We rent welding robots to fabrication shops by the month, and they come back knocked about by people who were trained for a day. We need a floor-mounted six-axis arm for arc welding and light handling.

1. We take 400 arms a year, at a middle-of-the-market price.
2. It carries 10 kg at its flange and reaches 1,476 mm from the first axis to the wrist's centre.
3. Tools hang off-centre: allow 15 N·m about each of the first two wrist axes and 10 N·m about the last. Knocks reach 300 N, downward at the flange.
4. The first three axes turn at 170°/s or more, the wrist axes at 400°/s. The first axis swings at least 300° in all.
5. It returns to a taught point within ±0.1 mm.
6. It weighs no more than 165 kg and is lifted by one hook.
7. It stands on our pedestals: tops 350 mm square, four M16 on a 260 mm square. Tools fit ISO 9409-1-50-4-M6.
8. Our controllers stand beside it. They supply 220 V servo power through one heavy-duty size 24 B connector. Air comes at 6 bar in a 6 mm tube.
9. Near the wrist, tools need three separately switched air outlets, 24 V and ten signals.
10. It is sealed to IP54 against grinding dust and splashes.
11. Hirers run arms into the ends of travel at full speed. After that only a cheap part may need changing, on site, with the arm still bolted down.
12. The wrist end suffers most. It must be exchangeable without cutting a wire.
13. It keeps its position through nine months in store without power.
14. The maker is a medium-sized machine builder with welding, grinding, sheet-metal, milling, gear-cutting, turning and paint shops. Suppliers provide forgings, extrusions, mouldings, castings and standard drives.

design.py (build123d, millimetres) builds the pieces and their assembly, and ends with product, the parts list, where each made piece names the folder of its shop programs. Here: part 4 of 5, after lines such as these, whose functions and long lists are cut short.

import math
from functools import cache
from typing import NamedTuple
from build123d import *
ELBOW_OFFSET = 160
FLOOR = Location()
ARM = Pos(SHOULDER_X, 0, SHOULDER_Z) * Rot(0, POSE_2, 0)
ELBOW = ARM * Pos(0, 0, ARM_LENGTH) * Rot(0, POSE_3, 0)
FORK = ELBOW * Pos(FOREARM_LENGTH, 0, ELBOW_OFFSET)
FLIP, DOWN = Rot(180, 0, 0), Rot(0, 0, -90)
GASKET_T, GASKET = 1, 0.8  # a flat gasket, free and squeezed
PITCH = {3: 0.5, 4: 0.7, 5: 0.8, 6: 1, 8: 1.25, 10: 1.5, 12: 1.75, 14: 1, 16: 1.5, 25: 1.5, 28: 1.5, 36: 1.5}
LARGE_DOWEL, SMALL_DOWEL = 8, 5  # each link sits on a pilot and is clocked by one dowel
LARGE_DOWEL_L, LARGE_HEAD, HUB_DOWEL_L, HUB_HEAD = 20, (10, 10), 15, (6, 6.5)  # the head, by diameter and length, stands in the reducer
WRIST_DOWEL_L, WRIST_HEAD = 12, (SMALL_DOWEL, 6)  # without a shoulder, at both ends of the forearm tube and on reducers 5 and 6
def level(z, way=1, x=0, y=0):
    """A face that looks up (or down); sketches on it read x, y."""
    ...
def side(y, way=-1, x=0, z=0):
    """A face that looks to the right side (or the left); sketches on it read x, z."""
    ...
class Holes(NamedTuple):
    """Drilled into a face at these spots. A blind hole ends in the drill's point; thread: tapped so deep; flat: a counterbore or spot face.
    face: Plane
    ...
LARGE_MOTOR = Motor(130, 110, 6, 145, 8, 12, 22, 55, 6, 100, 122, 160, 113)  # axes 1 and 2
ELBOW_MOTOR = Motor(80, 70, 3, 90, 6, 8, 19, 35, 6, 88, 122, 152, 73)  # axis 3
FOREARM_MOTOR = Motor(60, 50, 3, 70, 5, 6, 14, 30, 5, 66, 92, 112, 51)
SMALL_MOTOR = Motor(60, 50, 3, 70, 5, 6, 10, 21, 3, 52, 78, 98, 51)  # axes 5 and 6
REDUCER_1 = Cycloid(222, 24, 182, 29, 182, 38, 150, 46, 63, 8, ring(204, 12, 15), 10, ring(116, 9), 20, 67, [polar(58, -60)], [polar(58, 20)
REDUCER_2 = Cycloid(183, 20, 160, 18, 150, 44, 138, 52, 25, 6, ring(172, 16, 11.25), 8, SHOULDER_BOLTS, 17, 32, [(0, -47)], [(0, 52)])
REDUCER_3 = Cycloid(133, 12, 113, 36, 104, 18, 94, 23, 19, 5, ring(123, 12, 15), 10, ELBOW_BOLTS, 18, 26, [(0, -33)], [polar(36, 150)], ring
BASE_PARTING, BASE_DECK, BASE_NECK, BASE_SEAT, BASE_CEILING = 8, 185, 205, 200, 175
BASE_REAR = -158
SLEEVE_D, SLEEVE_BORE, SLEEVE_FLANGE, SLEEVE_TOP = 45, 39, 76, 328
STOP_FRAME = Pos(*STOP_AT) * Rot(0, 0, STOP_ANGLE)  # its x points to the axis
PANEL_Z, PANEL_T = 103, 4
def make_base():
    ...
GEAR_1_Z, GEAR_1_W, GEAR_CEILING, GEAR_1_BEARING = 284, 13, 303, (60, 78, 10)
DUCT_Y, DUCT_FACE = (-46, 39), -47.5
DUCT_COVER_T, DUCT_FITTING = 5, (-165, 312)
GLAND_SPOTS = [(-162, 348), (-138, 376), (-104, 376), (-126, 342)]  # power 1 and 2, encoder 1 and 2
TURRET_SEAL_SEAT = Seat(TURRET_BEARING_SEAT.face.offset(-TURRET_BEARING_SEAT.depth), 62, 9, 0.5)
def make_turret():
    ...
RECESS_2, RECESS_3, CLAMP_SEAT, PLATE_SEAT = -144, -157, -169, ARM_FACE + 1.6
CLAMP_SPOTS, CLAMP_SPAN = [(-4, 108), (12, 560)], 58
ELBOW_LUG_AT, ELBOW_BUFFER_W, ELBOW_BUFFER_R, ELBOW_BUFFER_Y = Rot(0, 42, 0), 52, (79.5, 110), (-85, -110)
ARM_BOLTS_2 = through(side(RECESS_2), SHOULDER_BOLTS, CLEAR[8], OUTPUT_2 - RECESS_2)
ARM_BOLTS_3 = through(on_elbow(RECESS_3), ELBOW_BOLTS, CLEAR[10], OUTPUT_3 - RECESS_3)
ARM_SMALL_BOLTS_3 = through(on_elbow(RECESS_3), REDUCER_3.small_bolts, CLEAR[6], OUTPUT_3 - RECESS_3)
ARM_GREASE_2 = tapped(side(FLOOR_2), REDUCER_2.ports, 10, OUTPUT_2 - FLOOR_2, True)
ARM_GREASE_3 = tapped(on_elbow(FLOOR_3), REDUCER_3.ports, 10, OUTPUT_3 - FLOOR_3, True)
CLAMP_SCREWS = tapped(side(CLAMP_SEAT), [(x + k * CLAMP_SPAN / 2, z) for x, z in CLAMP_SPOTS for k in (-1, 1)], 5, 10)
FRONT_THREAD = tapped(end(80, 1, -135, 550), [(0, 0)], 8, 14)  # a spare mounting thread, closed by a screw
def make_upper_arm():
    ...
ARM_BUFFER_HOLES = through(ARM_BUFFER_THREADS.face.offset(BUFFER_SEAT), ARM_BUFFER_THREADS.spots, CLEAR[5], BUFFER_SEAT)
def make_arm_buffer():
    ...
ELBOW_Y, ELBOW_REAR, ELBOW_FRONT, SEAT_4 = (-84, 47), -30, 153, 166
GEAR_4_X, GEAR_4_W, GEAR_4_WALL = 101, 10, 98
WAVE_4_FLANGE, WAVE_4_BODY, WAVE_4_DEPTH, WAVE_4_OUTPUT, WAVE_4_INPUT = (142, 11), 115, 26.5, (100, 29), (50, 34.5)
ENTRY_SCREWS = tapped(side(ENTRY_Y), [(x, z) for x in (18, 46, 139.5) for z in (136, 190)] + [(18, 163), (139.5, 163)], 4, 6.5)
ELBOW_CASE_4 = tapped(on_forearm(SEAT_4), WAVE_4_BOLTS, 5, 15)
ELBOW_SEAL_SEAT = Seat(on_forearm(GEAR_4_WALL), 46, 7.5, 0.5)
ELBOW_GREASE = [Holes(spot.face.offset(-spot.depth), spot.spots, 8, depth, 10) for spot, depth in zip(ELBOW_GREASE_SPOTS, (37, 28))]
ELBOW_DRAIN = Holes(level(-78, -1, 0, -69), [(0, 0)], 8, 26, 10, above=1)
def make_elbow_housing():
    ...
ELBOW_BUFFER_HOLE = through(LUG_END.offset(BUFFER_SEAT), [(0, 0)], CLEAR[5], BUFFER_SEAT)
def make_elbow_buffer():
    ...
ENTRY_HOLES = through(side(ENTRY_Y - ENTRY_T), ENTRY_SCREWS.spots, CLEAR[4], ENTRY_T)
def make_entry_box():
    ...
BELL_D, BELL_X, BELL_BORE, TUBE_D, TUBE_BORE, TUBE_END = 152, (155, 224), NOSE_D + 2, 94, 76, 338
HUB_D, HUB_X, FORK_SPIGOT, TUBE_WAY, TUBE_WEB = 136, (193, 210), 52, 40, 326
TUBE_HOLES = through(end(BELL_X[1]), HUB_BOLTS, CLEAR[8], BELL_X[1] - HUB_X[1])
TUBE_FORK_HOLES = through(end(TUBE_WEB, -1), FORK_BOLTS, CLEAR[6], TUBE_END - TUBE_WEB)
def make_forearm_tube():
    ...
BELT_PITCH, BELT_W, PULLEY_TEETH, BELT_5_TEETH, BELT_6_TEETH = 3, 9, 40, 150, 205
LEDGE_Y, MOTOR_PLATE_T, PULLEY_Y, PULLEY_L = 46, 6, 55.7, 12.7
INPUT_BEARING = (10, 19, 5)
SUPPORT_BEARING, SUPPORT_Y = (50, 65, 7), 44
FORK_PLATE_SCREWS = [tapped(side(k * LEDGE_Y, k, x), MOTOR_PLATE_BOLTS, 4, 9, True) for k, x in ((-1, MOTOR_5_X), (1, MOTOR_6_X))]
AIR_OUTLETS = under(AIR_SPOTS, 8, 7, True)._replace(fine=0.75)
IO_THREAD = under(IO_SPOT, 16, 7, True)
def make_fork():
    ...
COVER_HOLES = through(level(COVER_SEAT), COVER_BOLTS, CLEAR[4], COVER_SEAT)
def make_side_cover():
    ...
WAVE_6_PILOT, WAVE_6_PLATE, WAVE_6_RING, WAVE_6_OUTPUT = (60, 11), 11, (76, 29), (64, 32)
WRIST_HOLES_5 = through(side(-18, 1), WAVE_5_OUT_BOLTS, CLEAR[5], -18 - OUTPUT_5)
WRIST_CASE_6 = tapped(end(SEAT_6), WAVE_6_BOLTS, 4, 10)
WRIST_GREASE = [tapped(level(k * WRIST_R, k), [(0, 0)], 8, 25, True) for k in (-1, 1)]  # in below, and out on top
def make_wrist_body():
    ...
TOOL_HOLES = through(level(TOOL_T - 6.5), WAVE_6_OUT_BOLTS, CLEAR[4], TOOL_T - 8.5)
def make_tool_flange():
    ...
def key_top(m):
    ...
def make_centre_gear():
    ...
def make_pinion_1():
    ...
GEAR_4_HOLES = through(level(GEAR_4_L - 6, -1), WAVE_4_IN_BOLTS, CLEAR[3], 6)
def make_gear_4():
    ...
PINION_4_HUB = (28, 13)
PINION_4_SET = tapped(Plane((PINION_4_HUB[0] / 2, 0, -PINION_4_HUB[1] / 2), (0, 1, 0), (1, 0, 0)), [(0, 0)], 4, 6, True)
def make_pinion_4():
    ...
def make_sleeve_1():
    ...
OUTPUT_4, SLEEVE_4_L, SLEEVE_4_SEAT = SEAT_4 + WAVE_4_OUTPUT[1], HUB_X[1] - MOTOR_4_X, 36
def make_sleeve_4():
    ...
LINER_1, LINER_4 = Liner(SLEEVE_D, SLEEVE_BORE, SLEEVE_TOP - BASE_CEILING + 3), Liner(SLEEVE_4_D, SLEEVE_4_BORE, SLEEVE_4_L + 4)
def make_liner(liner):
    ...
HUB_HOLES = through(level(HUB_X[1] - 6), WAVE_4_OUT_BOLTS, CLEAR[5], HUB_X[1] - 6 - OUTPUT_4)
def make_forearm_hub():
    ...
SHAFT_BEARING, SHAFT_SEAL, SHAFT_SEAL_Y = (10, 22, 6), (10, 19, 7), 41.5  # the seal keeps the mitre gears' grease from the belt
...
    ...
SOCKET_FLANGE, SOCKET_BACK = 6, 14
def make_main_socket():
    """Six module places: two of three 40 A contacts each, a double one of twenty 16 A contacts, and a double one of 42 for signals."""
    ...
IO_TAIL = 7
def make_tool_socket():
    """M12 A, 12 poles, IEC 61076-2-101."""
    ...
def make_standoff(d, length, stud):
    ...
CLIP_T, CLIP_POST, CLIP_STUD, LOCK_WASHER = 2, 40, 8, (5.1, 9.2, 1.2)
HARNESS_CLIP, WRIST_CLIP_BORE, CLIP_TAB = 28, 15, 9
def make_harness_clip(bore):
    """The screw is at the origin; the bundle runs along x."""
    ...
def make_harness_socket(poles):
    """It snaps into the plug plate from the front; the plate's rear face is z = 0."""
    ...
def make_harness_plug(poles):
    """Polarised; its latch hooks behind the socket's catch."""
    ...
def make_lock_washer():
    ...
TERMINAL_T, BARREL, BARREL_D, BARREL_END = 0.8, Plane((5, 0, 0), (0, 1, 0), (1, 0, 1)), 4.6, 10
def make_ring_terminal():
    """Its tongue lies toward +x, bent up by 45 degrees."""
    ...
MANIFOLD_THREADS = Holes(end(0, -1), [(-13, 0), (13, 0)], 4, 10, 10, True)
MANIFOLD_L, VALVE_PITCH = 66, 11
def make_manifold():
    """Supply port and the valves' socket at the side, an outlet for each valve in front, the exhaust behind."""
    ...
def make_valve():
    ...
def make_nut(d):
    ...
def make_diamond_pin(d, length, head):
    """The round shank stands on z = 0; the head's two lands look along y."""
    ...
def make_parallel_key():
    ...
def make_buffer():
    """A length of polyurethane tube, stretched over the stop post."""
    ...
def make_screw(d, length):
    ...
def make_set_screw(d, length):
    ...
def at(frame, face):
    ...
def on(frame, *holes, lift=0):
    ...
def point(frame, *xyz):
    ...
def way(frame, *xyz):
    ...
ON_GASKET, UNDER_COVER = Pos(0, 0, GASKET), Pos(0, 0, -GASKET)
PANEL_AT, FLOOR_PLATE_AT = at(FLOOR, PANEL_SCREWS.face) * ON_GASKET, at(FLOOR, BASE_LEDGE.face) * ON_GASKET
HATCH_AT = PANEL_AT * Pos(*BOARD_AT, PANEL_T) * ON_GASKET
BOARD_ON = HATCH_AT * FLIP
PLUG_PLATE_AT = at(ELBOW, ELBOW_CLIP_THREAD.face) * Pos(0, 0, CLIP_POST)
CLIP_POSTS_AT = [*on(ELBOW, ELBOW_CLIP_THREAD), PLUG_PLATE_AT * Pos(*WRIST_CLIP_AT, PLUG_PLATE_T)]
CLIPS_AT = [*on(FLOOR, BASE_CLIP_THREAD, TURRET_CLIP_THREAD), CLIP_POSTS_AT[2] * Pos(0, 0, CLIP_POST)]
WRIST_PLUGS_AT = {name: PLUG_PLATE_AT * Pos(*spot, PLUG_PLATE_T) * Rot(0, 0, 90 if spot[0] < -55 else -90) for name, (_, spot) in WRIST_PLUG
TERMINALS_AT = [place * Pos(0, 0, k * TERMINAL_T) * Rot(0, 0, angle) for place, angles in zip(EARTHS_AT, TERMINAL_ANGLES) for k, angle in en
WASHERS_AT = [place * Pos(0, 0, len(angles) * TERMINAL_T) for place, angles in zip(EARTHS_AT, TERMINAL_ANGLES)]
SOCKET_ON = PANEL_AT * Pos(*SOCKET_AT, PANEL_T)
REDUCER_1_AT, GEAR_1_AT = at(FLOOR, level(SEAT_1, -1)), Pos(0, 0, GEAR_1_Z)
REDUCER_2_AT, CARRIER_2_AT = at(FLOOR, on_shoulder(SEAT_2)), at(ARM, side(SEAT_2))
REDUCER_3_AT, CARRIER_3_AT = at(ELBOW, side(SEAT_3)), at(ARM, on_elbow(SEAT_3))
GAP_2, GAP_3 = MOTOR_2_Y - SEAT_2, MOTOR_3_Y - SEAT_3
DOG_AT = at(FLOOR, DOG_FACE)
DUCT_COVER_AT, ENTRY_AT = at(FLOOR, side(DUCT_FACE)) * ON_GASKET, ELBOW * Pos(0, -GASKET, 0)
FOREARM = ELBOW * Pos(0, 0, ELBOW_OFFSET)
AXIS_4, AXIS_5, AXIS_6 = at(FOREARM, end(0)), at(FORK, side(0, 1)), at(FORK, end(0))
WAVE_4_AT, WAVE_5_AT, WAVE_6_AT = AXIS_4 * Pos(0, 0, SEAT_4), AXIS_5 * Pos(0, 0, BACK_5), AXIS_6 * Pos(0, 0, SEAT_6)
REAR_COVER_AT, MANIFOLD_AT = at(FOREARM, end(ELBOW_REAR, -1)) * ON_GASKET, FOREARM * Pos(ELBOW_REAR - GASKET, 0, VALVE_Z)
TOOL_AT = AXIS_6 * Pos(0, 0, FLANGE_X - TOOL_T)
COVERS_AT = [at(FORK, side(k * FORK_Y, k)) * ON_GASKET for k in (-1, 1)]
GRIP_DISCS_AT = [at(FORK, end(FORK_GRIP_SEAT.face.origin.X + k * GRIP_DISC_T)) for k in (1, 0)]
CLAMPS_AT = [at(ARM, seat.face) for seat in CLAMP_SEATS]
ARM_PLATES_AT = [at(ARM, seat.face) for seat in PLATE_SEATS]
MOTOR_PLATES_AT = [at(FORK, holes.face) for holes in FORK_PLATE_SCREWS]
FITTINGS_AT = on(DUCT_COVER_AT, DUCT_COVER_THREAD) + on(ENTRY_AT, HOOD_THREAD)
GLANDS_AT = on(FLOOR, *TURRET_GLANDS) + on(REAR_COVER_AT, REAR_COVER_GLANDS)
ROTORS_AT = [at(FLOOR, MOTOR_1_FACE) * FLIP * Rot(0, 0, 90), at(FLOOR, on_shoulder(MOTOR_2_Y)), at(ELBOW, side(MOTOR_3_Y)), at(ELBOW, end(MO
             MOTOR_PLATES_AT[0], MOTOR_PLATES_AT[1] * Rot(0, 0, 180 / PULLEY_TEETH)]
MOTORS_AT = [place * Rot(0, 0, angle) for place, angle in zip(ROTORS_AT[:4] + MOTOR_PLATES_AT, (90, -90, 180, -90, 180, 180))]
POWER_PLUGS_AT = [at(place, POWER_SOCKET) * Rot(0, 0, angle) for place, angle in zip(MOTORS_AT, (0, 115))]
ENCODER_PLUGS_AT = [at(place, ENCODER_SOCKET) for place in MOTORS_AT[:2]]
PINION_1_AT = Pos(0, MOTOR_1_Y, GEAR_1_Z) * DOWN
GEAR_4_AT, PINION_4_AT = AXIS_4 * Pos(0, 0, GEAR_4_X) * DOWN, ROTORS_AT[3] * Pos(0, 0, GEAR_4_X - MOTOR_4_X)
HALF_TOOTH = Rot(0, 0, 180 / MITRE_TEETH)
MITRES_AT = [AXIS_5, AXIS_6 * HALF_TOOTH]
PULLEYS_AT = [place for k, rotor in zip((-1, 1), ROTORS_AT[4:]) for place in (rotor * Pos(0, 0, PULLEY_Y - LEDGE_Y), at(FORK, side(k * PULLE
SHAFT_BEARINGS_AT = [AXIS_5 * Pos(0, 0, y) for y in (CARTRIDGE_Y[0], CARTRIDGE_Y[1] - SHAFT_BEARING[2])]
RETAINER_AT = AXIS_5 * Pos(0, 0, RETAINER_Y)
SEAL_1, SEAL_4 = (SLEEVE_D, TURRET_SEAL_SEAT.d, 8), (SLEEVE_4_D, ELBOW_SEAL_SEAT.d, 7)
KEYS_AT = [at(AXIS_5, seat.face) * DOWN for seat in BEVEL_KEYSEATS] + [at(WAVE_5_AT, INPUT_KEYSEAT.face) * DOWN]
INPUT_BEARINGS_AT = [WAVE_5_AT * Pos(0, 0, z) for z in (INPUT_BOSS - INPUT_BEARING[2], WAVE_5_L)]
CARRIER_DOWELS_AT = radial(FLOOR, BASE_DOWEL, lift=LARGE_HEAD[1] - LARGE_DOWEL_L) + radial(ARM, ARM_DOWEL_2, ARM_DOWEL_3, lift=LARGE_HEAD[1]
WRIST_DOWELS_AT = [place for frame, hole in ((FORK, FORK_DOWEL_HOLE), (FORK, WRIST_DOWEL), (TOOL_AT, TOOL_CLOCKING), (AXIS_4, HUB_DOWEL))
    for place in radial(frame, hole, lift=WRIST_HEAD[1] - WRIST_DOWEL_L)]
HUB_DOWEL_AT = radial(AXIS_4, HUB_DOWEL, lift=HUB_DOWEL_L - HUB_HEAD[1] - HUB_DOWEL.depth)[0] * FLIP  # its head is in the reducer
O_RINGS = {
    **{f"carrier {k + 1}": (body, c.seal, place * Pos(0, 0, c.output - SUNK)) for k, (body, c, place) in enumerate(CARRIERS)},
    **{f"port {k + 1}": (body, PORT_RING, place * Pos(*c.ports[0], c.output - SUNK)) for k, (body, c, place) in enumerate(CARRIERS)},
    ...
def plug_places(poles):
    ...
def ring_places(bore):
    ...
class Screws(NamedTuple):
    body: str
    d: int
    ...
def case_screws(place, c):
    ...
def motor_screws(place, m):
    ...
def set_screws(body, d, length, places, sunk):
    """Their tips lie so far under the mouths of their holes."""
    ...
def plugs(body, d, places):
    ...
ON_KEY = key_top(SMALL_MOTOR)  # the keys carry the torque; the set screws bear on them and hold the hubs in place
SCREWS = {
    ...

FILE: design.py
    "input 3": set_screws("rotor 3", 6, 6, on(REDUCER_3_AT, input_set_screw(ELBOW_MOTOR, GAP_3)), 6),
    "carrier 2": Screws("arm", 8, 35, on(ARM, ARM_BOLTS_2)),
    "carrier 3": Screws("arm", 10, 35, on(ARM, ARM_BOLTS_3)),
    "carrier 3 small": Screws("arm", 6, 30, on(ARM, ARM_SMALL_BOLTS_3)),
    "arm grease": plugs("arm", 10, on(ARM, ARM_GREASE_2, ARM_GREASE_3)),
    "clamps": Screws("arm", 5, 16, on(ARM, CLAMP_SCREWS, lift=CLAMP_FOOT)),
    "arm plates": Screws("arm", 3, 8, [place for plate_at in ARM_PLATES_AT for place in on(plate_at, ARM_PLATE_HOLES)]),
    "arm buffer": Screws("arm", 5, 12, on(ARM, ARM_BUFFER_HOLES)),
    "elbow buffer": Screws("elbow", 5, 12, on(ELBOW * ELBOW_LUG_AT, ELBOW_BUFFER_HOLE)),
    "arm front": Screws("arm", 8, 12, on(ARM, FRONT_THREAD)),
    "case 3": Screws("elbow", 5, 25, case_screws(REDUCER_3_AT, REDUCER_3)),
    "motor 3": Screws("elbow", 6, 20, motor_screws(MOTORS_AT[2], ELBOW_MOTOR)),
    "case 4": Screws("elbow", 5, 25, on(ELBOW, ELBOW_CASE_4, lift=WAVE_4_FLANGE[1])),
    "motor 4": Screws("elbow", 5, 16, motor_screws(MOTORS_AT[3], FOREARM_MOTOR)),
    "elbow cover": Screws("elbow", 4, 12, on(REAR_COVER_AT, REAR_COVER_HOLES)),
    "manifold": Screws("elbow", 4, 12, on(REAR_COVER_AT, REAR_COVER_VALVE)),
    "entry box": Screws("elbow", 4, 10, on(ENTRY_AT, ENTRY_HOLES)),
    "grease 3": plugs("elbow", 8, on(ELBOW, ELBOW_DRAIN)),
    "grease 4": plugs("elbow", 8, on(ELBOW, *ELBOW_GREASE)),
    "gear 4": Screws("gear 4", 3, 10, on(GEAR_4_AT, GEAR_4_HOLES)),
    "pinion 4": set_screws("rotor 4", 4, 5, on(PINION_4_AT, PINION_4_SET), PINION_4_HUB[0] / 2 - key_top(FOREARM_MOTOR)),
    "hub": Screws("forearm", 5, 16, on(AXIS_4, HUB_HOLES)),
    "tube": Screws("forearm", 8, 30, on(FOREARM, TUBE_HOLES)),
    "fork": Screws("forearm", 6, 25, on(FOREARM, TUBE_FORK_HOLES)),
    "case 5": Screws("forearm", 3, 25, on(WAVE_5_AT, WAVE_5_HOLES)),
    "input plate": Screws("forearm", 3, 12, on(WAVE_5_AT, INPUT_PLATE_HOLES)),
    "cam 5": Screws("input 5", 3, 8, on(WAVE_5_AT, INPUT_SHAFT_HOLES)),
    "retainer": Screws("forearm", 3, 8, on(RETAINER_AT, RETAINER_HOLES)),
    **{f"motor {5 + k}": Screws("forearm", 5, 12, motor_screws(MOTORS_AT[4 + k], SMALL_MOTOR)) for k in (0, 1)},
    **{f"plate {5 + k}": Screws("forearm", 4, 12, on(FORK, FORK_PLATE_SCREWS[k], lift=MOTOR_PLATE_T)) for k in (0, 1)},
    **{f"cover {5 + k}": Screws("forearm", 4, 16, on(COVERS_AT[k], COVER_HOLES)) for k in (0, 1)},
    **{f"pulley {k + 1}": set_screws(body, 4, 8, on(PULLEYS_AT[k], PULLEY_SET), PULLEY_R - ON_KEY)
        for k, body in enumerate(("rotor 5", "input 5", "rotor 6", "bevel shaft"))},
    **{f"mitre {k + 1}": set_screws(body, 4, 4, on(MITRES_AT[k], MITRE_SET), MITRE_HUB / 2 - ON_KEY) for k, body in enumerate(("bevel shaft", "input 6"))},
    "output 5": Screws("wrist", 5, 12, on(FORK, WRIST_HOLES_5)),
    "cartridge": Screws("wrist", 3, 30, on(AXIS_5, CARTRIDGE_HOLES)),
    "case 6": Screws("wrist", 4, 20, on(FORK, WRIST_CASE_6, lift=WAVE_6_PLATE)),
    "grease 6": plugs("wrist", 8, on(FORK, WRIST_GREASE[0])),
    "vent 6": plugs("wrist", 8, on(FORK, WRIST_GREASE[1])),
    "tool flange": Screws("flange", 4, 16, on(TOOL_AT, TOOL_HOLES)),
}


def screw_places(d, length, kind="Screw"):
    return [place for group in SCREWS.values() if (group.d, group.length, group.kind) == (d, length, kind) for place in group.places]


def screw_names(key):
    keys, piece = list(SCREWS), SCREWS[key].piece()
    before = sum(len(SCREWS[k].places) for k in keys[:keys.index(key)] if SCREWS[k].piece() == piece)
    return [f"{piece}-{before + k + 1}" for k in range(len(SCREWS[key].places))]


BEND, DUCT_BEND = 3.5, 3.2  # radius of a lead's bends, in diameters; and in the turret's narrow duct
CONDUIT_Y = CLAMP_SEAT - CLAMP_RISE
SOCKET_X, SOCKET_Z = BASE_REAR - GASKET - PANEL_T + SOCKET_BACK, PANEL_Z - SOCKET_AT[1]
HARNESS_BEND = 46


class Lead(NamedTuple):
    d: float
    clamped: tuple  # its place in its harness's clamps
    gripped: tuple = ()  # and in the conduit's grips, or in the fork's discs


MAIN_LEADS = {
    "power 1": Lead(11, (7.6, 3.9)), "power 2": Lead(11, (5.4, -6.6)), "encoder 1": Lead(6, (2.6, 10.7)),
    "encoder 2": Lead(6, (-7.2, 8)), "turret earth": Lead(3, (-11.1, 5.7)), "power 3": Lead(7, (-1.2, 5.6), (-1.8, 6.2)),
    "encoder 3": Lead(5, (-2.8, 11.1), (4.2, 6.2)), "power 4": Lead(5.5, (-11.1, 1.5), (-6.7, 2.6)), "encoder 4": Lead(4.5, (-11.2, -3.3), (-7.4, -2.3)),
    "power 5": Lead(5.5, (-5.9, 1.8), (1.9, 1.6)), "encoder 5": Lead(4.5, (-9.2, -7.3), (-4.9, -6)), "power 6": Lead(5.5, (-6.4, -3.5), (-2.8, -0.9)),
    "encoder 6": Lead(4.5, (-2.3, -6.7), (1.3, -3.2)), "tool": Lead(5, (-5.5, -10.1), (-0.4, -7.5)), "valves": Lead(5, (-0.8, -11.4), (5.1, -5.5)),
    "air": Lead(6, (-1.3, -1.6), (7, -0.5)), "earth": Lead(3, (1.4, 1.5), (7.5, 4)),
}
WRIST_LEADS = {
    "encoder 5": Lead(4.5, (5.1, -1.3), GRIP_SPOTS[0]), "power 5": Lead(5.5, (0.4, 0.8), GRIP_SPOTS[1]), "air 1": Lead(4, (4.7, 2.7), GRIP_SPOTS[2]),
    "air 2": Lead(4, (1.8, 5.2), GRIP_SPOTS[3]), "air 3": Lead(4, (-1.9, 5.1), GRIP_SPOTS[4]), "tool": Lead(5, (-4.6, 1.8), GRIP_SPOTS[5]),
    "earth": Lead(3, (-5.7, -1.8), GRIP_SPOTS[6]), "encoder 6": Lead(4.5, (-3.1, -4.2), GRIP_SPOTS[7]), "power 6": Lead(5.5, (1.6, -4.5), GRIP_SPOTS[8]),
}


def station(body, frame, p, toward):
    return body, (frame * Pos(*p)).position, Vector(way(frame, *toward))


def bent(radius, *legs):
    """Straight runs between the corners of these legs (body, frame, corners), joined by bends of this radius."""
    corners = [(body, (frame * Pos(*p)).position) for body, frame, *points in legs for p in points]
    runs = [(b - a).normalized() for (_, a), (_, b) in zip(corners, corners[1:])]
    stations = [(*corners[0], runs[0])]
    for (body, p), before, after in zip(corners[1:], runs, runs[1:]):
        cut = radius * math.tan(math.radians(before.get_angle(after)) / 2)
        stations += [(body, p - before * cut, before), (body, p + after * cut, after)] if cut > 1 else [(body, p, before)]
    return stations + [(*corners[-1], runs[-1])]


def beside(stations, u, v, frame=FLOOR):
    """The same way, so far off its middle; it starts along the z axis of that frame."""
    offset, before, moved = (frame * Pos(u, v)).position - frame.position, stations[0][2], []
    for body, p, after in stations:
        offset, before = offset - (before + after) * (offset.dot(after) / (1 + before.dot(after))), after
        moved.append((body, p + offset, after))
    return moved


def backward(stations):
    return [(body, p, -toward) for body, p, toward in stations[::-1]]


def onward(stations, run, radius, *legs):
    """The way goes straight on for this run, and then round the corners of these legs."""
    body, p, toward = stations[-1]
    return stations[:-1] + bent(radius, (body, FLOOR, p, p + toward * run), *legs)


# Axis 1 twists the harness between its clamps in base and turret, over 0.48 m: the leads are torsion cable for 360 degrees a metre.
# Behind the base's clamp lies a loop that lets the panel come 90 mm away.
BASE_CLAMP, TURRET_CLAMP = (Vector(point(place, 0, HARNESS_CLIP / 2 + CLIP_TAB, HARNESS_CLIP / 2 + CLIP_T)) for place in CLIPS_AT[:2])

BASE_WAY = bent(HARNESS_BEND, ("base", FLOOR, (0, 0, BASE_CEILING - 5), (0, 0, 135), (-12, 56, 50), BASE_CLAMP + (0, 56, 0), BASE_CLAMP + (0, -66, 0), (10, -96, 36),
    (-104, -80, 30), (-94, -22, SOCKET_Z), (SOCKET_X, -22, SOCKET_Z)))
TURRET_WAY = bent(HARNESS_BEND, ("turret", FLOOR, (0, 0, SLEEVE_TOP - 8), (0, 0, TURRET_CLAMP.Z), TURRET_CLAMP - (8, 0, 0)))


def from_socket(name):
    """From the main socket, or the air inlet, up the base's sleeve and through the turret's clamp."""
    spot, inlet = MAIN_LEADS[name].clamped, (AIR_INLET_AT[0], PANEL_Z - AIR_INLET_AT[1])
    below = beside(BASE_WAY, *spot)
    if name == "air":
        below = onward(below[:11], 14, BEND * 6, ("base", FLOOR, (-45, -70, 100), (-45, *inlet), (SOCKET_X + 4, *inlet)))
    return backward(below) + beside(TURRET_WAY, *spot)


def in_turret(name, run, *corners):
    """From the turret's clamp on for this run, and round these corners."""
    return onward(from_socket(name), run, DUCT_BEND * MAIN_LEADS[name].d, ("turret", FLOOR, *corners))


def through_gland(k, lane, out):
    """The corners of a lead that comes back along the duct in this lane, and goes out through gland k."""
    x, z = GLAND_SPOTS[k]
    return (x, lane, z), (x, out, z)


CONDUIT = [
    station("turret", FITTINGS_AT[0], (0, 0, 8), (0, 0, 1)),
    station("turret", FITTINGS_AT[0], (0, 0, FITTING_H), (0, 0, 1)),
    station("turret", FLOOR, (-92, -172, 287), (1, -0.55, -0.05)),
    station("turret", FLOOR, (23, -212, 310), (1, -0.22, 0.45)),
    station("arm", ARM, (-13, -208, 8), (0.3, 0.2, 1)),
    station("arm", ARM, (CLAMP_SPOTS[0][0], CONDUIT_Y, CLAMP_SPOTS[0][1] - 13), (0, 0, 1)),
    station("arm", ARM, (CLAMP_SPOTS[0][0], CONDUIT_Y, CLAMP_SPOTS[0][1] + 13), (0, 0, 1)),
    station("arm", ARM, (-10, CONDUIT_Y, 200), (0, 0, 1)),
    station("arm", ARM, (5, CONDUIT_Y, 460), (0.06, 0, 1)),
    station("arm", ARM, (CLAMP_SPOTS[1][0], CONDUIT_Y, CLAMP_SPOTS[1][1] - 13), (0, 0, 1)),
    station("arm", ARM, (CLAMP_SPOTS[1][0], CONDUIT_Y, CLAMP_SPOTS[1][1] + 13), (0, 0, 1)),
    station("arm", ARM, (-13, -211, 641), (-0.6, -0.8, 1)),
    station("elbow", ELBOW, (-19, -259, 72), (0.3, -0.45, 1)),
    station("elbow", ELBOW, (63, -237, 159), (1, 1, 0.4)),
    station("elbow", FITTINGS_AT[1], (0, 0, FITTING_H), (0, 0, -1)),
    station("elbow", FITTINGS_AT[1], (0, 0, 8), (0, 0, -1)),
]
TRUNK = [
    *onward(beside(TURRET_WAY, -6, -2), 14, 34, ("turret", FLOOR, (DUCT_FITTING[0], -6, DUCT_FITTING[1]), (DUCT_FITTING[0], DUCT_FACE, DUCT_FITTING[1]))),
    *CONDUIT,
    station("elbow", FITTINGS_AT[1], (0, 0, -6), (0, 0, -1)),
]
# Axis 4 twists the wrist's leads between their clamp in the elbow and the grip discs, over 0.37 m: 447 degrees a metre, in robot cable that bears 900 (450 on half a metre).
# They lie straight, and belly out a little in the tube, which gives them 1 mm, more than the twist takes up, and keeps them 16 mm off its wall.
WRIST_CLAMP = (FOREARM.inverse() * CLIPS_AT[2] * Pos(0, WRIST_CLIP_BORE / 2 + CLIP_TAB, WRIST_CLIP_BORE / 2 + CLIP_T)).position
WRIST_WAY = bent(24, ("elbow", FOREARM, (HUB_X[1] + 4, 0, 0), (68, 0, 0), WRIST_CLAMP + (0, 42, 0), WRIST_CLAMP - (0, 7, 0)))
BELLY_X, BELLY = 280, 1.3


def trunk_lead(name, run, *corners):
    """From the main socket through the conduit, on for this run into the elbow, and round these corners."""
    lead = MAIN_LEADS[name]
    return onward(from_socket(name) + beside(TRUNK, *lead.gripped)[6:], run, BEND * lead.d, ("elbow", FOREARM, *corners))


def wrist_lead(name, run, in_elbow, in_fork):
    """Back from the elbow's clamp for this run and round the first corners; forward from the grip discs round the others."""
    d, clamped, (y, z) = WRIST_LEADS[name]
    return [*backward(onward(beside(WRIST_WAY, *clamped, AXIS_4), run, BEND * d, ("elbow", FOREARM, *in_elbow))),
        station("forearm", FOREARM, (BELLY_X, BELLY * y, BELLY * z), (1, 0, 0)),
        *bent(BEND * d, ("forearm", FOREARM, (TUBE_WEB, y, z), (TUBE_END + 25, y, z)), ("forearm", FORK, *in_fork))]


def seen_from(frame, points):
    return [(frame.inverse() * Pos(p)).position for p in points]


def socket_end(name, run):
    """The last two corners of a lead that ends in its socket on the plug plate."""
    return seen_from(FOREARM, [point(WRIST_PLUGS_AT[name], 0, 0, -SOCKET_TAIL - out) for out in (run, -2)])


def wrist_plug_end(name, run):
    return seen_from(FOREARM, [point(WRIST_PLUGS_AT[name], 0, 0, PLUG_TAIL + out) for out in (run, -2)])


def to_motor_3(k, run, y):
    """Out through the twin gland, down behind the elbow, and into the motor's plug at this y."""
    gland = [point(GLANDS_AT[4], TWIN_LEADS[k][0], 0, out) for out in (-run, 56)]
    return seen_from(FOREARM, gland) + [(-80, y, -ELBOW_OFFSET), (-46, y, -ELBOW_OFFSET)]


def air_lead(k, run, *corners):
    """From valve k (-1, 0 or 1) to its outlet on the fork; the last corner in the elbow is the x at which it turns into its port."""
    port, (x, y) = (8 * k, VALVE_Z), AIR_OUTLETS.spots[k + 1]
    return wrist_lead(f"air {2 - k}", run, [*corners[:-1], (corners[-1], *port), (ELBOW_REAR + MANIFOLD_L - 6, *port)], [(-288, 9.5 * k, 32.5), (x, y, 32.5), (x, y, 47)])


def from_board(u, v, socket_y):
    """The loop lets the hatch come 100 mm away."""
    y, z, top = BOARD_AT[0] + u, PANEL_Z - BOARD_AT[1] + v, SOCKET_Z - 12
    return bent(BEND * 4, ("base", BOARD_ON, (u, v, STANDOFF + BOARD_T)), ("base", FLOOR, (-62, y, z), (-62, socket_y, top), (SOCKET_X, socket_y, top)))


def earth_end(k, run=12):
    """The last two corners of a lead that ends in ring terminal k."""
    return [point(at(TERMINALS_AT[k], BARREL), 0, BARREL_D / 2, BARREL_END + out) for out in (run, -2)]


def plug_end(place, p):
    """The last two corners of a lead that ends in this plug."""
    return [point(place, p.reach + run, 0, p.rise + 4 + 0.6 * p.d) for run in (1.15 * p.d + 5, 0)]


if __name__ == "__main__":
    large, medium, forearm_motor, small = ([make(m) for make in (make_motor_stator, make_motor_brake, make_motor_encoder, make_motor_rotor)]
        for m in (LARGE_MOTOR, ELBOW_MOTOR, FOREARM_MOTOR, SMALL_MOTOR))
    power_plug, encoder_plug, pulley, mitre_gear = make_plug(POWER_PLUG), make_plug(ENCODER_PLUG), make_pulley(), make_mitre_gear()
    side_cover, cover_gasket, grip_disc, arm_plate, motor_plate = make_side_cover(), make_gasket(COVER_GASKET), make_grip_disc(), make_arm_plate(), make_motor_plate()
    standoff, valve, air_fitting, harness_clip = make_standoff(3, STANDOFF, PANEL_T), make_valve(), make_air_fitting(), make_harness_clip(HARNESS_CLIP)
    conduit_fitting, conduit_clamp, clip_post, key = make_conduit_fitting(), make_conduit_clamp(), make_standoff(6, CLIP_POST, CLIP_STUD), make_parallel_key()
    large_gland, small_gland, conduit_grip, terminal = make_gland(25, (0, 11)), make_gland(16, (0, 6)), make_conduit_grip(), make_ring_terminal()
    shaft_outer, shaft_inner = make_bearing_ring(SHAFT_BEARING, True), make_bearing_ring(SHAFT_BEARING, False)
    input_outer, input_inner = make_bearing_ring(INPUT_BEARING, True), make_bearing_ring(INPUT_BEARING, False)

    assembly = Compound(children=[
        FLOOR * make_base(),  # Base-1
        Pos(0, 0, BASE_SEAT) * make_sleeve_1(),  # Base cable sleeve-1
        Pos(0, 0, SLEEVE_TOP) * make_liner(LINER_1),  # Base sleeve liner-1
        STOP_FRAME * make_stop_block(),  # Stop block-1
        STOP_FRAME * make_stop_post(),  # Stop post-1
        STOP_FRAME * make_buffer(),  # Stop buffer-1
        FLOOR_PLATE_AT * make_floor_plate(),  # Floor plate-1
        FLOOR_PLATE_AT * UNDER_COVER * make_gasket(FLOOR_GASKET),  # Floor gasket-1
        *[place * make_diamond_pin(LARGE_DOWEL, LARGE_DOWEL_L, LARGE_HEAD) for place in CARRIER_DOWELS_AT],  # Dowel
        PANEL_AT * make_connector_panel(),  # Connector panel-1
        PANEL_AT * UNDER_COVER * make_gasket(PANEL_GASKET),  # Panel gasket-1
        HATCH_AT * make_battery_hatch(),  # Battery hatch-1
        HATCH_AT * UNDER_COVER * make_gasket(HATCH_GASKET),  # Hatch gasket-1
        SOCKET_ON * make_main_socket(),  # Main socket-1
        on(PANEL_AT, PANEL_AIR)[0] * make_air_inlet(),  # Air inlet-1
        *[place * terminal for place in TERMINALS_AT],  # Earth terminal
        *[place * make_lock_washer() for place in WASHERS_AT],  # Earth lock washer
        WASHERS_AT[0] * Pos(0, 0, LOCK_WASHER[2]) * make_nut(5),  # Earth nut-1
        *[place * clip_post for place in CLIP_POSTS_AT],  # Clip post
        PLUG_PLATE_AT * Pos(*WRIST_CLIP_AT) * FLIP * make_nut(6),  # Clip post nut-1
        PLUG_PLATE_AT * make_plug_plate(),  # Plug plate-1
        *[place * make_harness_socket(6) for place in plug_places(6)],  # Power lead socket
        *[place * make_harness_plug(6) for place in plug_places(6)],  # Power lead plug
        *[place * make_harness_socket(8) for place in plug_places(8)],  # Encoder lead socket
        *[place * make_harness_plug(8) for place in plug_places(8)],  # Encoder lead plug
        *[place * make_harness_socket(12) for place in plug_places(12)],  # Tool lead socket
        *[place * make_harness_plug(12) for place in plug_places(12)],  # Tool lead plug
        *[place * harness_clip for place in CLIPS_AT[:2]],  # Harness clamp
        CLIPS_AT[2] * make_harness_clip(WRIST_CLIP_BORE),  # Wrist harness clamp-1
        *[BOARD_ON * Pos(u, v) * standoff for u, v in BOARD_BOLTS],  # Standoff
        BOARD_ON * Pos(0, 0, STANDOFF) * make_battery_board(),  # Battery board-1
        REDUCER_1_AT * make_cycloid_carrier(REDUCER_1),  # Reducer 1 carrier-1
        REDUCER_1_AT * make_cycloid_case(REDUCER_1),  # Reducer 1 case-1
        REDUCER_1_AT * make_cycloid_hub(),  # Reducer 1 input-1
        GEAR_1_AT * make_centre_gear(),  # Centre gear-1
        Pos(0, 0, GEAR_CEILING) * make_bearing_ring(GEAR_1_BEARING, True),  # Centre gear bearing outer-1
        Pos(0, 0, GEAR_CEILING) * make_bearing_ring(GEAR_1_BEARING, False),  # Centre gear bearing inner-1
        at(FLOOR, TURRET_SEAL_SEAT.face.offset(-TURRET_SEAL_SEAT.depth)) * make_lip_seal(*SEAL_1),  # Base sleeve seal-1
        PINION_1_AT * make_pinion_1(),  # Turret pinion-1
        FLOOR * make_turret(),  # Turret-1
        DOG_AT * make_stop_dog(),  # Stop dog-1
        DUCT_COVER_AT * UNDER_COVER * make_gasket(DUCT_GASKET),  # Duct gasket-1
        DUCT_COVER_AT * make_duct_cover(),  # Duct cover-1
        *[place * conduit_fitting for place in FITTINGS_AT],  # Conduit fitting
        *[place * conduit_grip for place in FITTINGS_AT],  # Conduit grip
        *[place * large_gland for place in GLANDS_AT[:2]],  # Gland M25
        *[place * large[0] for place in MOTORS_AT[:2]],  # Large motor stator
        *[place * large[1] for place in MOTORS_AT[:2]],  # Large motor brake
        *[place * large[2] for place in MOTORS_AT[:2]],  # Large motor encoder
        *[place * large[3] for place in ROTORS_AT[:2]],  # Large motor rotor
        *[place * power_plug for place in POWER_PLUGS_AT],  # Power plug
        *[place * encoder_plug for place in ENCODER_PLUGS_AT],  # Encoder plug
        REDUCER_2_AT * make_cycloid_case(REDUCER_2),  # Reducer 2 case-1
        CARRIER_2_AT * make_cycloid_carrier(REDUCER_2),  # Reducer 2 carrier-1
        REDUCER_2_AT * make_cycloid_input(REDUCER_2, LARGE_MOTOR, GAP_2),  # Reducer 2 input-1
        ARM * make_upper_arm(),  # Upper arm-1
        ARM * make_arm_buffer(),  # Arm buffer-1
        *[place * arm_plate for place in ARM_PLATES_AT],  # Arm plate
        *[place * conduit_clamp for place in CLAMPS_AT],  # Conduit clamp
        REDUCER_3_AT * make_cycloid_case(REDUCER_3),  # Reducer 3 case-1
        CARRIER_3_AT * make_cycloid_carrier(REDUCER_3),  # Reducer 3 carrier-1
        REDUCER_3_AT * make_cycloid_input(REDUCER_3, ELBOW_MOTOR, GAP_3),  # Reducer 3 input-1
        ELBOW * make_elbow_housing(),  # Elbow housing-1
        ELBOW * ELBOW_LUG_AT * make_elbow_buffer(),  # Elbow buffer-1
        ENTRY_AT * make_entry_box(),  # Cable entry box-1
        at(ELBOW, ENTRY_SCREWS.face) * make_gasket(ENTRY_GASKET),  # Entry gasket-1
        REAR_COVER_AT * UNDER_COVER * make_gasket(ELBOW_GASKET),  # Elbow gasket-1
        on(REAR_COVER_AT, REAR_COVER_EXHAUST)[0] * make_silencer(),  # Exhaust silencer-1
        REAR_COVER_AT * make_elbow_cover(),  # Elbow cover-1
        *[place * small_gland for place in GLANDS_AT[2:4]],  # Gland M16
        GLANDS_AT[4] * make_gland(25, *TWIN_LEADS),  # Twin gland-1
        MANIFOLD_AT * make_manifold(),  # Valve manifold-1
        *[MANIFOLD_AT * Pos(0, k * VALVE_PITCH, 6) * valve for k in (-1, 0, 1)],  # Solenoid valve
        MOTORS_AT[2] * medium[0],  # Elbow motor stator-1
        MOTORS_AT[2] * medium[1],  # Elbow motor brake-1
        MOTORS_AT[2] * medium[2],  # Elbow motor encoder-1
        ROTORS_AT[2] * medium[3],  # Elbow motor rotor-1
        MOTORS_AT[3] * forearm_motor[0],  # Forearm motor stator-1
        MOTORS_AT[3] * forearm_motor[1],  # Forearm motor brake-1
        MOTORS_AT[3] * forearm_motor[2],  # Forearm motor encoder-1
        ROTORS_AT[3] * forearm_motor[3],  # Forearm motor rotor-1
        *[place * small[0] for place in MOTORS_AT[4:]],  # Small motor stator
        *[place * small[1] for place in MOTORS_AT[4:]],  # Small motor brake
        *[place * small[2] for place in MOTORS_AT[4:]],  # Small motor encoder
        *[place * small[3] for place in ROTORS_AT[4:]],  # Small motor rotor
        PINION_4_AT * make_pinion_4(),  # Forearm pinion-1
        GEAR_4_AT * make_gear_4(),  # Forearm gear-1
        WAVE_4_AT * make_wave_4_housing(),  # Reducer 4 housing-1
        WAVE_4_AT * make_wave_4_output(),  # Reducer 4 output-1
        WAVE_4_AT * DOWN * make_wave_4_input(),  # Reducer 4 input-1
        AXIS_4 * Pos(0, 0, GEAR_4_WALL - ELBOW_SEAL_SEAT.depth) * make_lip_seal(*SEAL_4),  # Forearm sleeve seal-1
        AXIS_4 * make_forearm_hub(),  # Forearm hub-1
        HUB_DOWEL_AT * make_diamond_pin(SMALL_DOWEL, HUB_DOWEL_L, HUB_HEAD),  # Hub dowel-1
        AXIS_4 * Pos(0, 0, HUB_X[1]) * make_sleeve_4(),  # Forearm cable sleeve-1
        AXIS_4 * Pos(0, 0, HUB_X[1] - SLEEVE_4_L) * FLIP * make_liner(LINER_4),  # Forearm sleeve liner-1
        FOREARM * make_forearm_tube(),  # Forearm tube-1
        FORK * make_fork(),  # Fork-1
        *[place * make_diamond_pin(SMALL_DOWEL, WRIST_DOWEL_L, WRIST_HEAD) for place in WRIST_DOWELS_AT],  # Wrist dowel
        on(FORK, IO_THREAD)[0] * make_tool_socket(),  # Tool socket-1
        *[place * side_cover for place in COVERS_AT],  # Side cover
        *[place * UNDER_COVER * cover_gasket for place in COVERS_AT],  # Cover gasket
        *[place * grip_disc for place in GRIP_DISCS_AT],  # Cable grip disc
        *[place * air_fitting for place in on(FORK, AIR_OUTLETS)],  # Air outlet
        *[place * motor_plate for place in MOTOR_PLATES_AT],  # Motor plate
        *[place * pulley for place in PULLEYS_AT],  # Pulley
        PULLEYS_AT[1] * Pos(0, 0, PULLEY_L / 2) * make_belt(BELT_5_TEETH),  # Short belt-1
        PULLEYS_AT[3] * Pos(0, 0, PULLEY_L / 2) * make_belt(BELT_6_TEETH),  # Long belt-1
        WAVE_5_AT * make_wave_5_housing(),  # Reducer 5 housing-1
        WAVE_5_AT * make_wave_5_output(),  # Reducer 5 output-1
        WAVE_5_AT * make_wave_5_input(),  # Reducer 5 input-1
        WAVE_5_AT * make_input_plate(),  # Input plate-1
        WAVE_5_AT * make_input_shaft(),  # Input shaft-1
        *[place * input_outer for place in INPUT_BEARINGS_AT],  # Input bearing outer
        *[place * input_inner for place in INPUT_BEARINGS_AT],  # Input bearing inner
        AXIS_5 * Pos(0, 0, SUPPORT_Y) * make_bearing_ring(SUPPORT_BEARING, True),  # Wrist bearing outer-1
        AXIS_5 * Pos(0, 0, SUPPORT_Y) * make_bearing_ring(SUPPORT_BEARING, False),  # Wrist bearing inner-1
        RETAINER_AT * make_bearing_retainer(),  # Bearing retainer-1
        FORK * make_wrist_body(),  # Wrist body-1
        AXIS_5 * make_bevel_cartridge(),  # Bevel cartridge-1
        AXIS_5 * make_bevel_shaft(),  # Bevel shaft-1
        *[place * key for place in KEYS_AT],  # Parallel key
        at(FORK, side(SHAFT_SEAL_Y)) * make_lip_seal(*SHAFT_SEAL),  # Bevel shaft seal-1
        *[place * shaft_outer for place in SHAFT_BEARINGS_AT],  # Shaft bearing outer
        *[place * shaft_inner for place in SHAFT_BEARINGS_AT],  # Shaft bearing inner
        *[place * mitre_gear for place in MITRES_AT],  # Mitre gear
        WAVE_6_AT * make_wave_6_housing(),  # Reducer 6 housing-1
        WAVE_6_AT * make_wave_6_bearing(),  # Reducer 6 bearing-1
        WAVE_6_AT * make_wave_6_output(),  # Reducer 6 output-1
        WAVE_6_AT * HALF_TOOTH * make_wave_6_input(),  # Reducer 6 input-1
        TOOL_AT * make_tool_flange(),  # Tool flange-1
        *[place * make_o_ring(12) for place in ring_places(12)],  # O-ring 12x2
        *[place * make_o_ring(26) for place in ring_places(26)],  # O-ring 26x2
        *[place * make_o_ring(32) for place in ring_places(32)],  # O-ring 32x2
        *[place * make_o_ring(44) for place in ring_places(44)],  # O-ring 44x2
        *[place * make_o_ring(51) for place in ring_places(51)],  # O-ring 51x2
        *[place * make_o_ring(57) for place in ring_places(57)],  # O-ring 57x2
        *[place * make_o_ring(67) for place in ring_places(67)],  # O-ring 67x2
        *[place * make_o_ring(70) for place in ring_places(70)],  # O-ring 70x2
        *[place * make_o_ring(73) for place in ring_places(73)],  # O-ring 73x2
        *[place * make_o_ring(110) for place in ring_places(110)],  # O-ring 110x2
        *[place * make_o_ring(112) for place in ring_places(112)],  # O-ring 112x2
        *[place * make_o_ring(113) for place in ring_places(113)],  # O-ring 113x2
        *[place * make_o_ring(157) for place in ring_places(157)],  # O-ring 157x2
        *[place * make_o_ring(179) for place in ring_places(179)],  # O-ring 179x2
        *[place * make_screw(3, 6) for place in screw_places(3, 6)],  # Screw M3x6
        *[place * make_screw(3, 8) for place in screw_places(3, 8)],  # Screw M3x8
        *[place * make_screw(3, 10) for place in screw_places(3, 10)],  # Screw M3x10
        *[place * make_screw(3, 12) for place in screw_places(3, 12)],  # Screw M3x12

        *[place * make_screw(3, 25) for place in screw_places(3, 25)],  # Screw M3x25
        *[place * make_screw(3, 30) for place in screw_places(3, 30)],  # Screw M3x30
        *[place * make_screw(4, 10) for place in screw_places(4, 10)],  # Screw M4x10
        *[place * make_screw(4, 12) for place in screw_places(4, 12)],  # Screw M4x12
        *[place * make_screw(4, 16) for place in screw_places(4, 16)],  # Screw M4x16
        *[place * make_screw(4, 20) for place in screw_places(4, 20)],  # Screw M4x20
        *[place * make_screw(5, 10) for place in screw_places(5, 10)],  # Screw M5x10
        *[place * make_screw(5, 12) for place in screw_places(5, 12)],  # Screw M5x12
        *[place * make_screw(5, 16) for place in screw_places(5, 16)],  # Screw M5x16
        *[place * make_screw(5, 20) for place in screw_places(5, 20)],  # Screw M5x20
        *[place * make_screw(5, 25) for place in screw_places(5, 25)],  # Screw M5x25
        *[place * make_screw(6, 10) for place in screw_places(6, 10)],  # Screw M6x10
        *[place * make_screw(6, 20) for place in screw_places(6, 20)],  # Screw M6x20
        *[place * make_screw(6, 25) for place in screw_places(6, 25)],  # Screw M6x25
        *[place * make_screw(6, 30) for place in screw_places(6, 30)],  # Screw M6x30
        *[place * make_screw(6, 35) for place in screw_places(6, 35)],  # Screw M6x35
        *[place * make_screw(8, 12) for place in screw_places(8, 12)],  # Screw M8x12
        *[place * make_screw(8, 25) for place in screw_places(8, 25)],  # Screw M8x25
        *[place * make_screw(8, 30) for place in screw_places(8, 30)],  # Screw M8x30
        *[place * make_screw(8, 35) for place in screw_places(8, 35)],  # Screw M8x35
        *[place * make_screw(8, 40) for place in screw_places(8, 40)],  # Screw M8x40
        *[place * make_screw(10, 35) for place in screw_places(10, 35)],  # Screw M10x35
        *[place * make_screw(10, 40) for place in screw_places(10, 40)],  # Screw M10x40
        *[place * make_set_screw(4, 4) for place in screw_places(4, 4, "Set screw")],  # Set screw M4x4
        *[place * make_set_screw(4, 5) for place in screw_places(4, 5, "Set screw")],  # Set screw M4x5
        *[place * make_set_screw(4, 8) for place in screw_places(4, 8, "Set screw")],  # Set screw M4x8
        *[place * make_set_screw(6, 6) for place in screw_places(6, 6, "Set screw")],  # Set screw M6x6
        *[place * make_set_screw(8, 8) for place in screw_places(8, 8, "Set screw")],  # Set screw M8x8
        *[place * make_set_screw(10, 10) for place in screw_places(10, 10, "Set screw")],  # Set screw M10x10
    ])

    def made(folder, material, finish):
        return {"folder": folder, "material": material, "finish": finish}

    def bought(name, finish, grams, *threads, material="steel"):
        return {"bought": name, "finish": finish, "material": material, "grams": grams, **({"threads": [t for group in threads for t in group]} if threads else {})}

    def female(holes):
        return [{"male": False, "d": holes.d, "pitch": holes.pitch(), "from": point(place, 0, 0, 0), "to": point(place, 0, 0, -holes.thread)} for place in holes.places()]

    def male(d, length, face=Plane.XY, pitch=None):
        return [{"male": True, "d": d, "pitch": pitch or PITCH[d], "from": point(Location(face), 0, 0, 0), "to": point(Location(face), 0, 0, -length)}]

    def motor_pieces(size, name, grams, sockets=((), ())):
        finishes = ("black paint", "black paint", "dark grey plastic" if size == "Elbow" else "black plastic", "steel")
        return {f"{size} motor {part}": bought(name, finish, g, *threads)
            for part, finish, g, threads in zip(("stator", "brake", "encoder", "rotor"), finishes, grams, (sockets[0], (), sockets[1], ()))}

    WHITE, BLACK, A356, PLATE, GEAR_STEEL = "white paint", "black paint", "aluminium A356", "aluminium 6061-T6", "alloy steel 42CrMo4"
    CYCLOID_NAMES = ["hollow cycloidal reducer, size 50C, 32.54:1, 490 N m", "cycloidal reducer, size 60N, 121:1, 600 N m", "cycloidal reducer, size 25N, 121:1, 245 N m"]
    WAVE_NAMES = ["sealed hollow strain wave reducer with crossed roller bearing, size 32, 50:1, 76 N m, tilting moment 580 N m",
        "ultra-flat strain wave reducer with crossed roller bearing, size 20, 80:1, 70 x 29.7, 24 N m rated, 51 N m peak",
                  "strain wave reducer with crossed roller bearing and input shaft, size 17, 50:1"]
    VALVES = "manifold with three 3/2 solenoid valves, 24 V 0.35 W"
    FITTING = "conduit fitting M36 with strain relief, for corrugated conduit 34"
    pieces = {
        "Base": made("base", "cast iron", BLACK),
        "Turret": made("turret", A356, WHITE),
        "Upper arm": made("upper_arm", A356, WHITE),
        "Elbow housing": made("elbow_housing", A356, WHITE),
        "Forearm tube": made("forearm_tube", A356, WHITE),
        "Fork": made("fork", A356, WHITE),
        "Cable entry box": made("entry_box", A356, BLACK),
        "Side cover": made("side_cover", PLATE, WHITE),
        "Wrist body": made("wrist_body", PLATE, WHITE),
        "Tool flange": made("tool_flange", "steel C45", "nickel"),
        "Centre gear": made("centre_gear", GEAR_STEEL, "steel"),
        "Turret pinion": made("pinion_1", GEAR_STEEL, "steel"),
        "Forearm gear": made("gear_4", GEAR_STEEL, "steel"),
        "Forearm pinion": made("pinion_4", GEAR_STEEL, "steel"),
        "Base cable sleeve": made("sleeve_1", "steel C45", "steel"),
        "Forearm cable sleeve": made("sleeve_4", "steel C45", "steel"),
        "Base sleeve liner": made("liner_1", "acetal (POM)", "white plastic"),
        "Forearm sleeve liner": made("liner_4", "acetal (POM)", "white plastic"),
        "Forearm hub": made("forearm_hub", PLATE, "aluminium"),
        "Bevel cartridge": made("bevel_cartridge", "steel C45", "steel"),
        "Bevel shaft": made("bevel_shaft", "steel C45", "steel"),
        "Input plate": made("input_plate", "steel C45", "steel"),
        "Input shaft": made("input_shaft", "steel C45", "steel"),
        "Stop dog": made("stop_dog", "alloy steel 42CrMo4", "blackened steel"),
        "Stop post": made("stop_post", "structural steel S355", "blackened steel"),
        "Stop block": made("stop_block", "steel C45", "blackened steel"),
        "Arm buffer": made("arm_buffer", "TPU", "white plastic"),
        "Elbow buffer": made("elbow_buffer", "TPU", "#eee9de plastic"),
        "Floor plate": made("floor_plate", "mild steel S235", BLACK),
        **{f"{name} gasket": made(f"{name.lower()}_gasket", "rubber NBR", "black rubber") for name in ("Floor", "Panel", "Hatch", "Duct", "Entry")},
        **{f"{name} gasket": made(f"{name.lower()}_gasket", "rubber NBR", "light grey rubber") for name in ("Elbow", "Cover")},
        "Cable grip disc": made("grip_disc", "rubber NBR", "black rubber"),
        "Connector panel": made("connector_panel", "mild steel S235", BLACK),
        "Battery hatch": made("battery_hatch", "mild steel S235", BLACK),
        "Battery board": made("battery_board", "FR4", "green"),
        "Duct cover": made("duct_cover", PLATE, BLACK),
        "Elbow cover": made("elbow_cover", PLATE, WHITE),
        "Arm plate": made("arm_plate", PLATE, WHITE),
        "Plug plate": made("plug_plate", "mild steel S235", "zinc steel"),
        "Motor plate": made("motor_plate", "mild steel S235", "zinc steel"),
        "Bearing retainer": made("bearing_retainer", "mild steel S235", "zinc steel"),
        # motors 1 to 4 face grease rooms: their shaft seals keep the grease from the brakes
        **motor_pieces("Large", "AC servo motor 2 kW 220 V, for 4450 rpm or more, frame 130, with shaft seal, 24 V brake and absolute encoder", (4300, 1100, 400, 1700),
                       ([male(28, 12, POWER_SOCKET.offset(12))], [male(16, 8, ENCODER_SOCKET.offset(8))])),
        **motor_pieces("Elbow", "AC servo motor 750 W 220 V, for 4450 rpm or more, frame 80, with shaft seal, 24 V brake and absolute encoder", (1700, 550, 150, 800)),
        **motor_pieces("Forearm", "AC servo motor 400 W 220 V, for 6100 rpm or more, frame 60, with shaft seal, 24 V brake and absolute encoder", (900, 330, 80, 390)),
        **motor_pieces("Small", "AC servo motor 200 W 220 V, for 6100 rpm or more, frame 60, with 24 V brake and absolute encoder", (650, 330, 80, 240)),
        "Power plug": bought("angled motor and brake plug, 4 poles of 30 A and 2 for the brake, 250 V", "black plastic", 190,
            female(Holes(level(0, -1), [(0, 0)], 28, 12, 12)), material="zinc"),
        "Encoder plug": bought("angled encoder plug, 10 poles", "black plastic", 35, female(Holes(level(0, -1), [(0, 0)], 16, 8, 8)), material="zinc"),
        "Reducer 1 case": bought(CYCLOID_NAMES[0], "blackened steel", 6000),
        "Reducer 1 carrier": bought(CYCLOID_NAMES[0], "blackened steel", 7700, female(output_threads(REDUCER_1))),
        "Reducer 1 input": bought(CYCLOID_NAMES[0], "steel", 900, female(HUB_1_THREADS)),
        "Reducer 2 case": bought(CYCLOID_NAMES[1], "steel", 2900),
        "Reducer 2 carrier": bought(CYCLOID_NAMES[1], "steel", 6000, female(output_threads(REDUCER_2))),
        "Reducer 2 input": bought(CYCLOID_NAMES[1], "steel", 700, female(input_set_screw(LARGE_MOTOR, GAP_2))),
        "Reducer 3 case": bought(CYCLOID_NAMES[2], "steel", 1500),
        "Reducer 3 carrier": bought(CYCLOID_NAMES[2], "steel", 2300, female(output_threads(REDUCER_3)), female(small_threads(REDUCER_3))),
        "Reducer 3 input": bought(CYCLOID_NAMES[2], "steel", 300, female(input_set_screw(ELBOW_MOTOR, GAP_3))),
        "Reducer 4 housing": bought(WAVE_NAMES[0], "steel", 2900),
        "Reducer 4 output": bought(WAVE_NAMES[0], "steel", 1000, female(WAVE_4_THREADS)),
        "Reducer 4 input": bought(WAVE_NAMES[0], "steel", 300, female(WAVE_4_IN_THREADS)),
        "Reducer 5 housing": bought(WAVE_NAMES[1], "steel", 280),
        "Reducer 5 output": bought(WAVE_NAMES[1], "steel", 290, female(WAVE_5_THREADS)),
        "Reducer 5 input": bought(WAVE_NAMES[1], "steel", 80, female(CAM_THREADS)),
        "Reducer 6 housing": bought(WAVE_NAMES[2], "aluminium", 260),
        "Reducer 6 bearing": bought(WAVE_NAMES[2], "blackened steel", 110),
        "Reducer 6 output": bought(WAVE_NAMES[2], "blackened steel", 330, female(WAVE_6_THREADS)),
        "Reducer 6 input": bought(WAVE_NAMES[2], "steel", 120),
        "Pulley": bought("timing pulley HTD 3M, 40 teeth, for 9 mm belt, bore 10 with keyway", "aluminium", 36, female(PULLEY_SET), material="aluminium"),
        "Short belt": bought("timing belt HTD 450-3M-9", "black rubber", 11, material="rubber"),
        "Long belt": bought("timing belt HTD 615-3M-9", "black rubber", 15, material="rubber"),
        "Mitre gear": bought("hardened mitre gear, module 1.25, 20 teeth, bore 10 with keyway", "steel", 32, female(MITRE_SET)),
        "Centre gear bearing outer": bought("ball bearing 6812, 60 x 78 x 10", "steel", 70),
        "Centre gear bearing inner": bought("ball bearing 6812, 60 x 78 x 10", "steel", 35),
        "Wrist bearing outer": bought("sealed ball bearing 6810, 50 x 65 x 7", "steel", 35),
        "Wrist bearing inner": bought("sealed ball bearing 6810, 50 x 65 x 7", "steel", 17),
        # clearance C3 where both rings are pressed
        "Shaft bearing outer": bought("sealed ball bearing 6900 C3, 10 x 22 x 6", "steel", 7),
        "Shaft bearing inner": bought("sealed ball bearing 6900 C3, 10 x 22 x 6", "steel", 3),
        "Input bearing outer": bought("sealed ball bearing 6800 C3, 10 x 19 x 5", "steel", 3.6),
        "Input bearing inner": bought("sealed ball bearing 6800 C3, 10 x 19 x 5", "steel", 2),
        "Parallel key": bought("parallel key DIN6885 A 3 x 3 x 10, steel C45", "steel", 0.66, material="steel C45"),
        "Base sleeve seal": bought("shaft seal 45 x 62 x 8", "black rubber", 16, material="rubber NBR"),
        "Forearm sleeve seal": bought("shaft seal 34 x 46 x 7", "black rubber", 8, material="rubber NBR"),
        "Bevel shaft seal": bought("shaft seal 10 x 19 x 7", "black rubber", 2, material="rubber NBR"),
        **{f"O-ring {bore}x2": {"bought": f"ORING {bore}x2"} for _, bore, _ in O_RINGS.values()},
        "Earth terminal": bought("crimp ring terminal M5, bent 45 degrees, 1.5 to 2.5 mm2", "tin", 0.8, material="copper"),
        "Earth nut": {"bought": "ISO4032 M5"},
        "Clip post nut": {"bought": "ISO4032 M6"},
        **{f"{name} lead {half}": bought(f"keyed crimp {words}, {poles} poles in two rows, pitch 3 mm, 5 A 600 V", "black plastic", poles / 4, material="PA6")
            for name, poles in (("Power", 6), ("Encoder", 8), ("Tool", 12)) for half, words in (("socket", "socket with snap ears"), ("plug", "plug with latch"))},
        "Earth lock washer": bought("spring lock washer M5, DIN 127 B, 5.1 x 9.2 x 1.2", "zinc steel", 0.4),
        "Clip post": bought("hexagon standoff M6 x 40, male and female", "zinc steel", 27, male(6, CLIP_STUD), female(Holes(level(CLIP_POST), [(0, 0)], 6, 12, 12))),
        "Harness clamp": bought("rubber-lined cable clamp 28, band 15 wide, M6", "zinc steel", 21),
        "Wrist harness clamp": bought("rubber-lined cable clamp 15, band 15 wide, M6", "zinc steel", 13),
        **{name: bought(f"hardened diamond locating pin, head {head[0]} g6 x {head[1]}, shank {d} n6, {length} long in all", "steel", grams)
            for name, d, length, head, grams in (("Dowel", LARGE_DOWEL, LARGE_DOWEL_L, LARGE_HEAD, 7.6), ("Hub dowel", SMALL_DOWEL, HUB_DOWEL_L, HUB_HEAD, 2.2),
                ("Wrist dowel", SMALL_DOWEL, WRIST_DOWEL_L, WRIST_HEAD, 1.5))},
        "Stop buffer": bought("polyurethane tube 19 x 25, 95 Shore A, 38 long", "black rubber", 9, material="polyurethane rubber"),
        "Main socket": bought("heavy-duty modular connector, size 24 B, keyed, with flange gasket: 6 contacts of 40 A, 20 of 16 A, 42 for signals", "grey paint", 340,
            material="aluminium"),
        "Tool socket": bought("panel socket M12 A, 12 poles, 30 V 1.5 A, IP67, for a thread M16 x 1.5", "nickel", 15, male(16, IO_TAIL), material="brass"),
        "Air inlet": bought("bulkhead push-in union M14 x 1 for 6 mm tube", "nickel", 25, male(14, 10), material="brass"),
        "Air outlet": bought("miniature bulkhead push-in union M8 x 0.75 for 4 mm tube", "nickel", 7, male(8, 7, pitch=AIR_OUTLETS.fine), material="brass"),
        "Exhaust silencer": bought("flat sintered silencer M5", "brass", 2, male(5, REAR_COVER_T), material="brass"),
        "Standoff": bought("hexagon standoff M3 x 8, male and female", "nickel", 2, male(3, PANEL_T), female(Holes(level(STANDOFF), [(0, 0)], 3, 6, 6)),
            material="brass"),
        "Conduit fitting": bought(FITTING, "black plastic", 30, male(36, 5), material="PA6"),
        "Conduit grip": bought(FITTING, "black rubber", 7, material="rubber NBR"),
        "Conduit clamp": bought("conduit clamp 34", "black plastic", 25, material="PA6"),
        "Gland M25": bought("split cable gland M25 for finished leads, insert for one of 11", "black plastic", 20, male(25, 7), material="PA6"),
        "Twin gland": bought("split cable gland M25 for finished leads, insert for two, of 7 and 5", "black plastic", 20, male(25, 7), material="PA6"),
        "Gland M16": bought("split cable gland M16 for finished leads, insert for one of 6", "black plastic", 8, male(16, 7), material="PA6"),
        "Valve manifold": bought(VALVES, "aluminium", 80, female(MANIFOLD_THREADS), material="aluminium"),
        "Solenoid valve": bought(VALVES, "light grey plastic", 35, material="PBT-GF30"),
        **{group.piece(): {"bought": f"{'ISO4762' if group.kind == 'Screw' else 'ISO4026'} M{group.d}x{group.length}", "finish": "blackened steel"}
            for group in SCREWS.values()},
    }

    def ones(*names):
        return [f"{name}-1" for name in names]

    def copies(name, *numbers):
        return [f"{name}-{k}" for k in numbers]

    MOTORS = [("Large", 1), ("Large", 2), ("Elbow", 1), ("Forearm", 1), ("Small", 1), ("Small", 2)]

    def motor(axis, *parts):
        size, k = MOTORS[axis - 1]
        return [f"{size} motor {part}-{k}" for part in parts or ("stator", "brake", "encoder")]
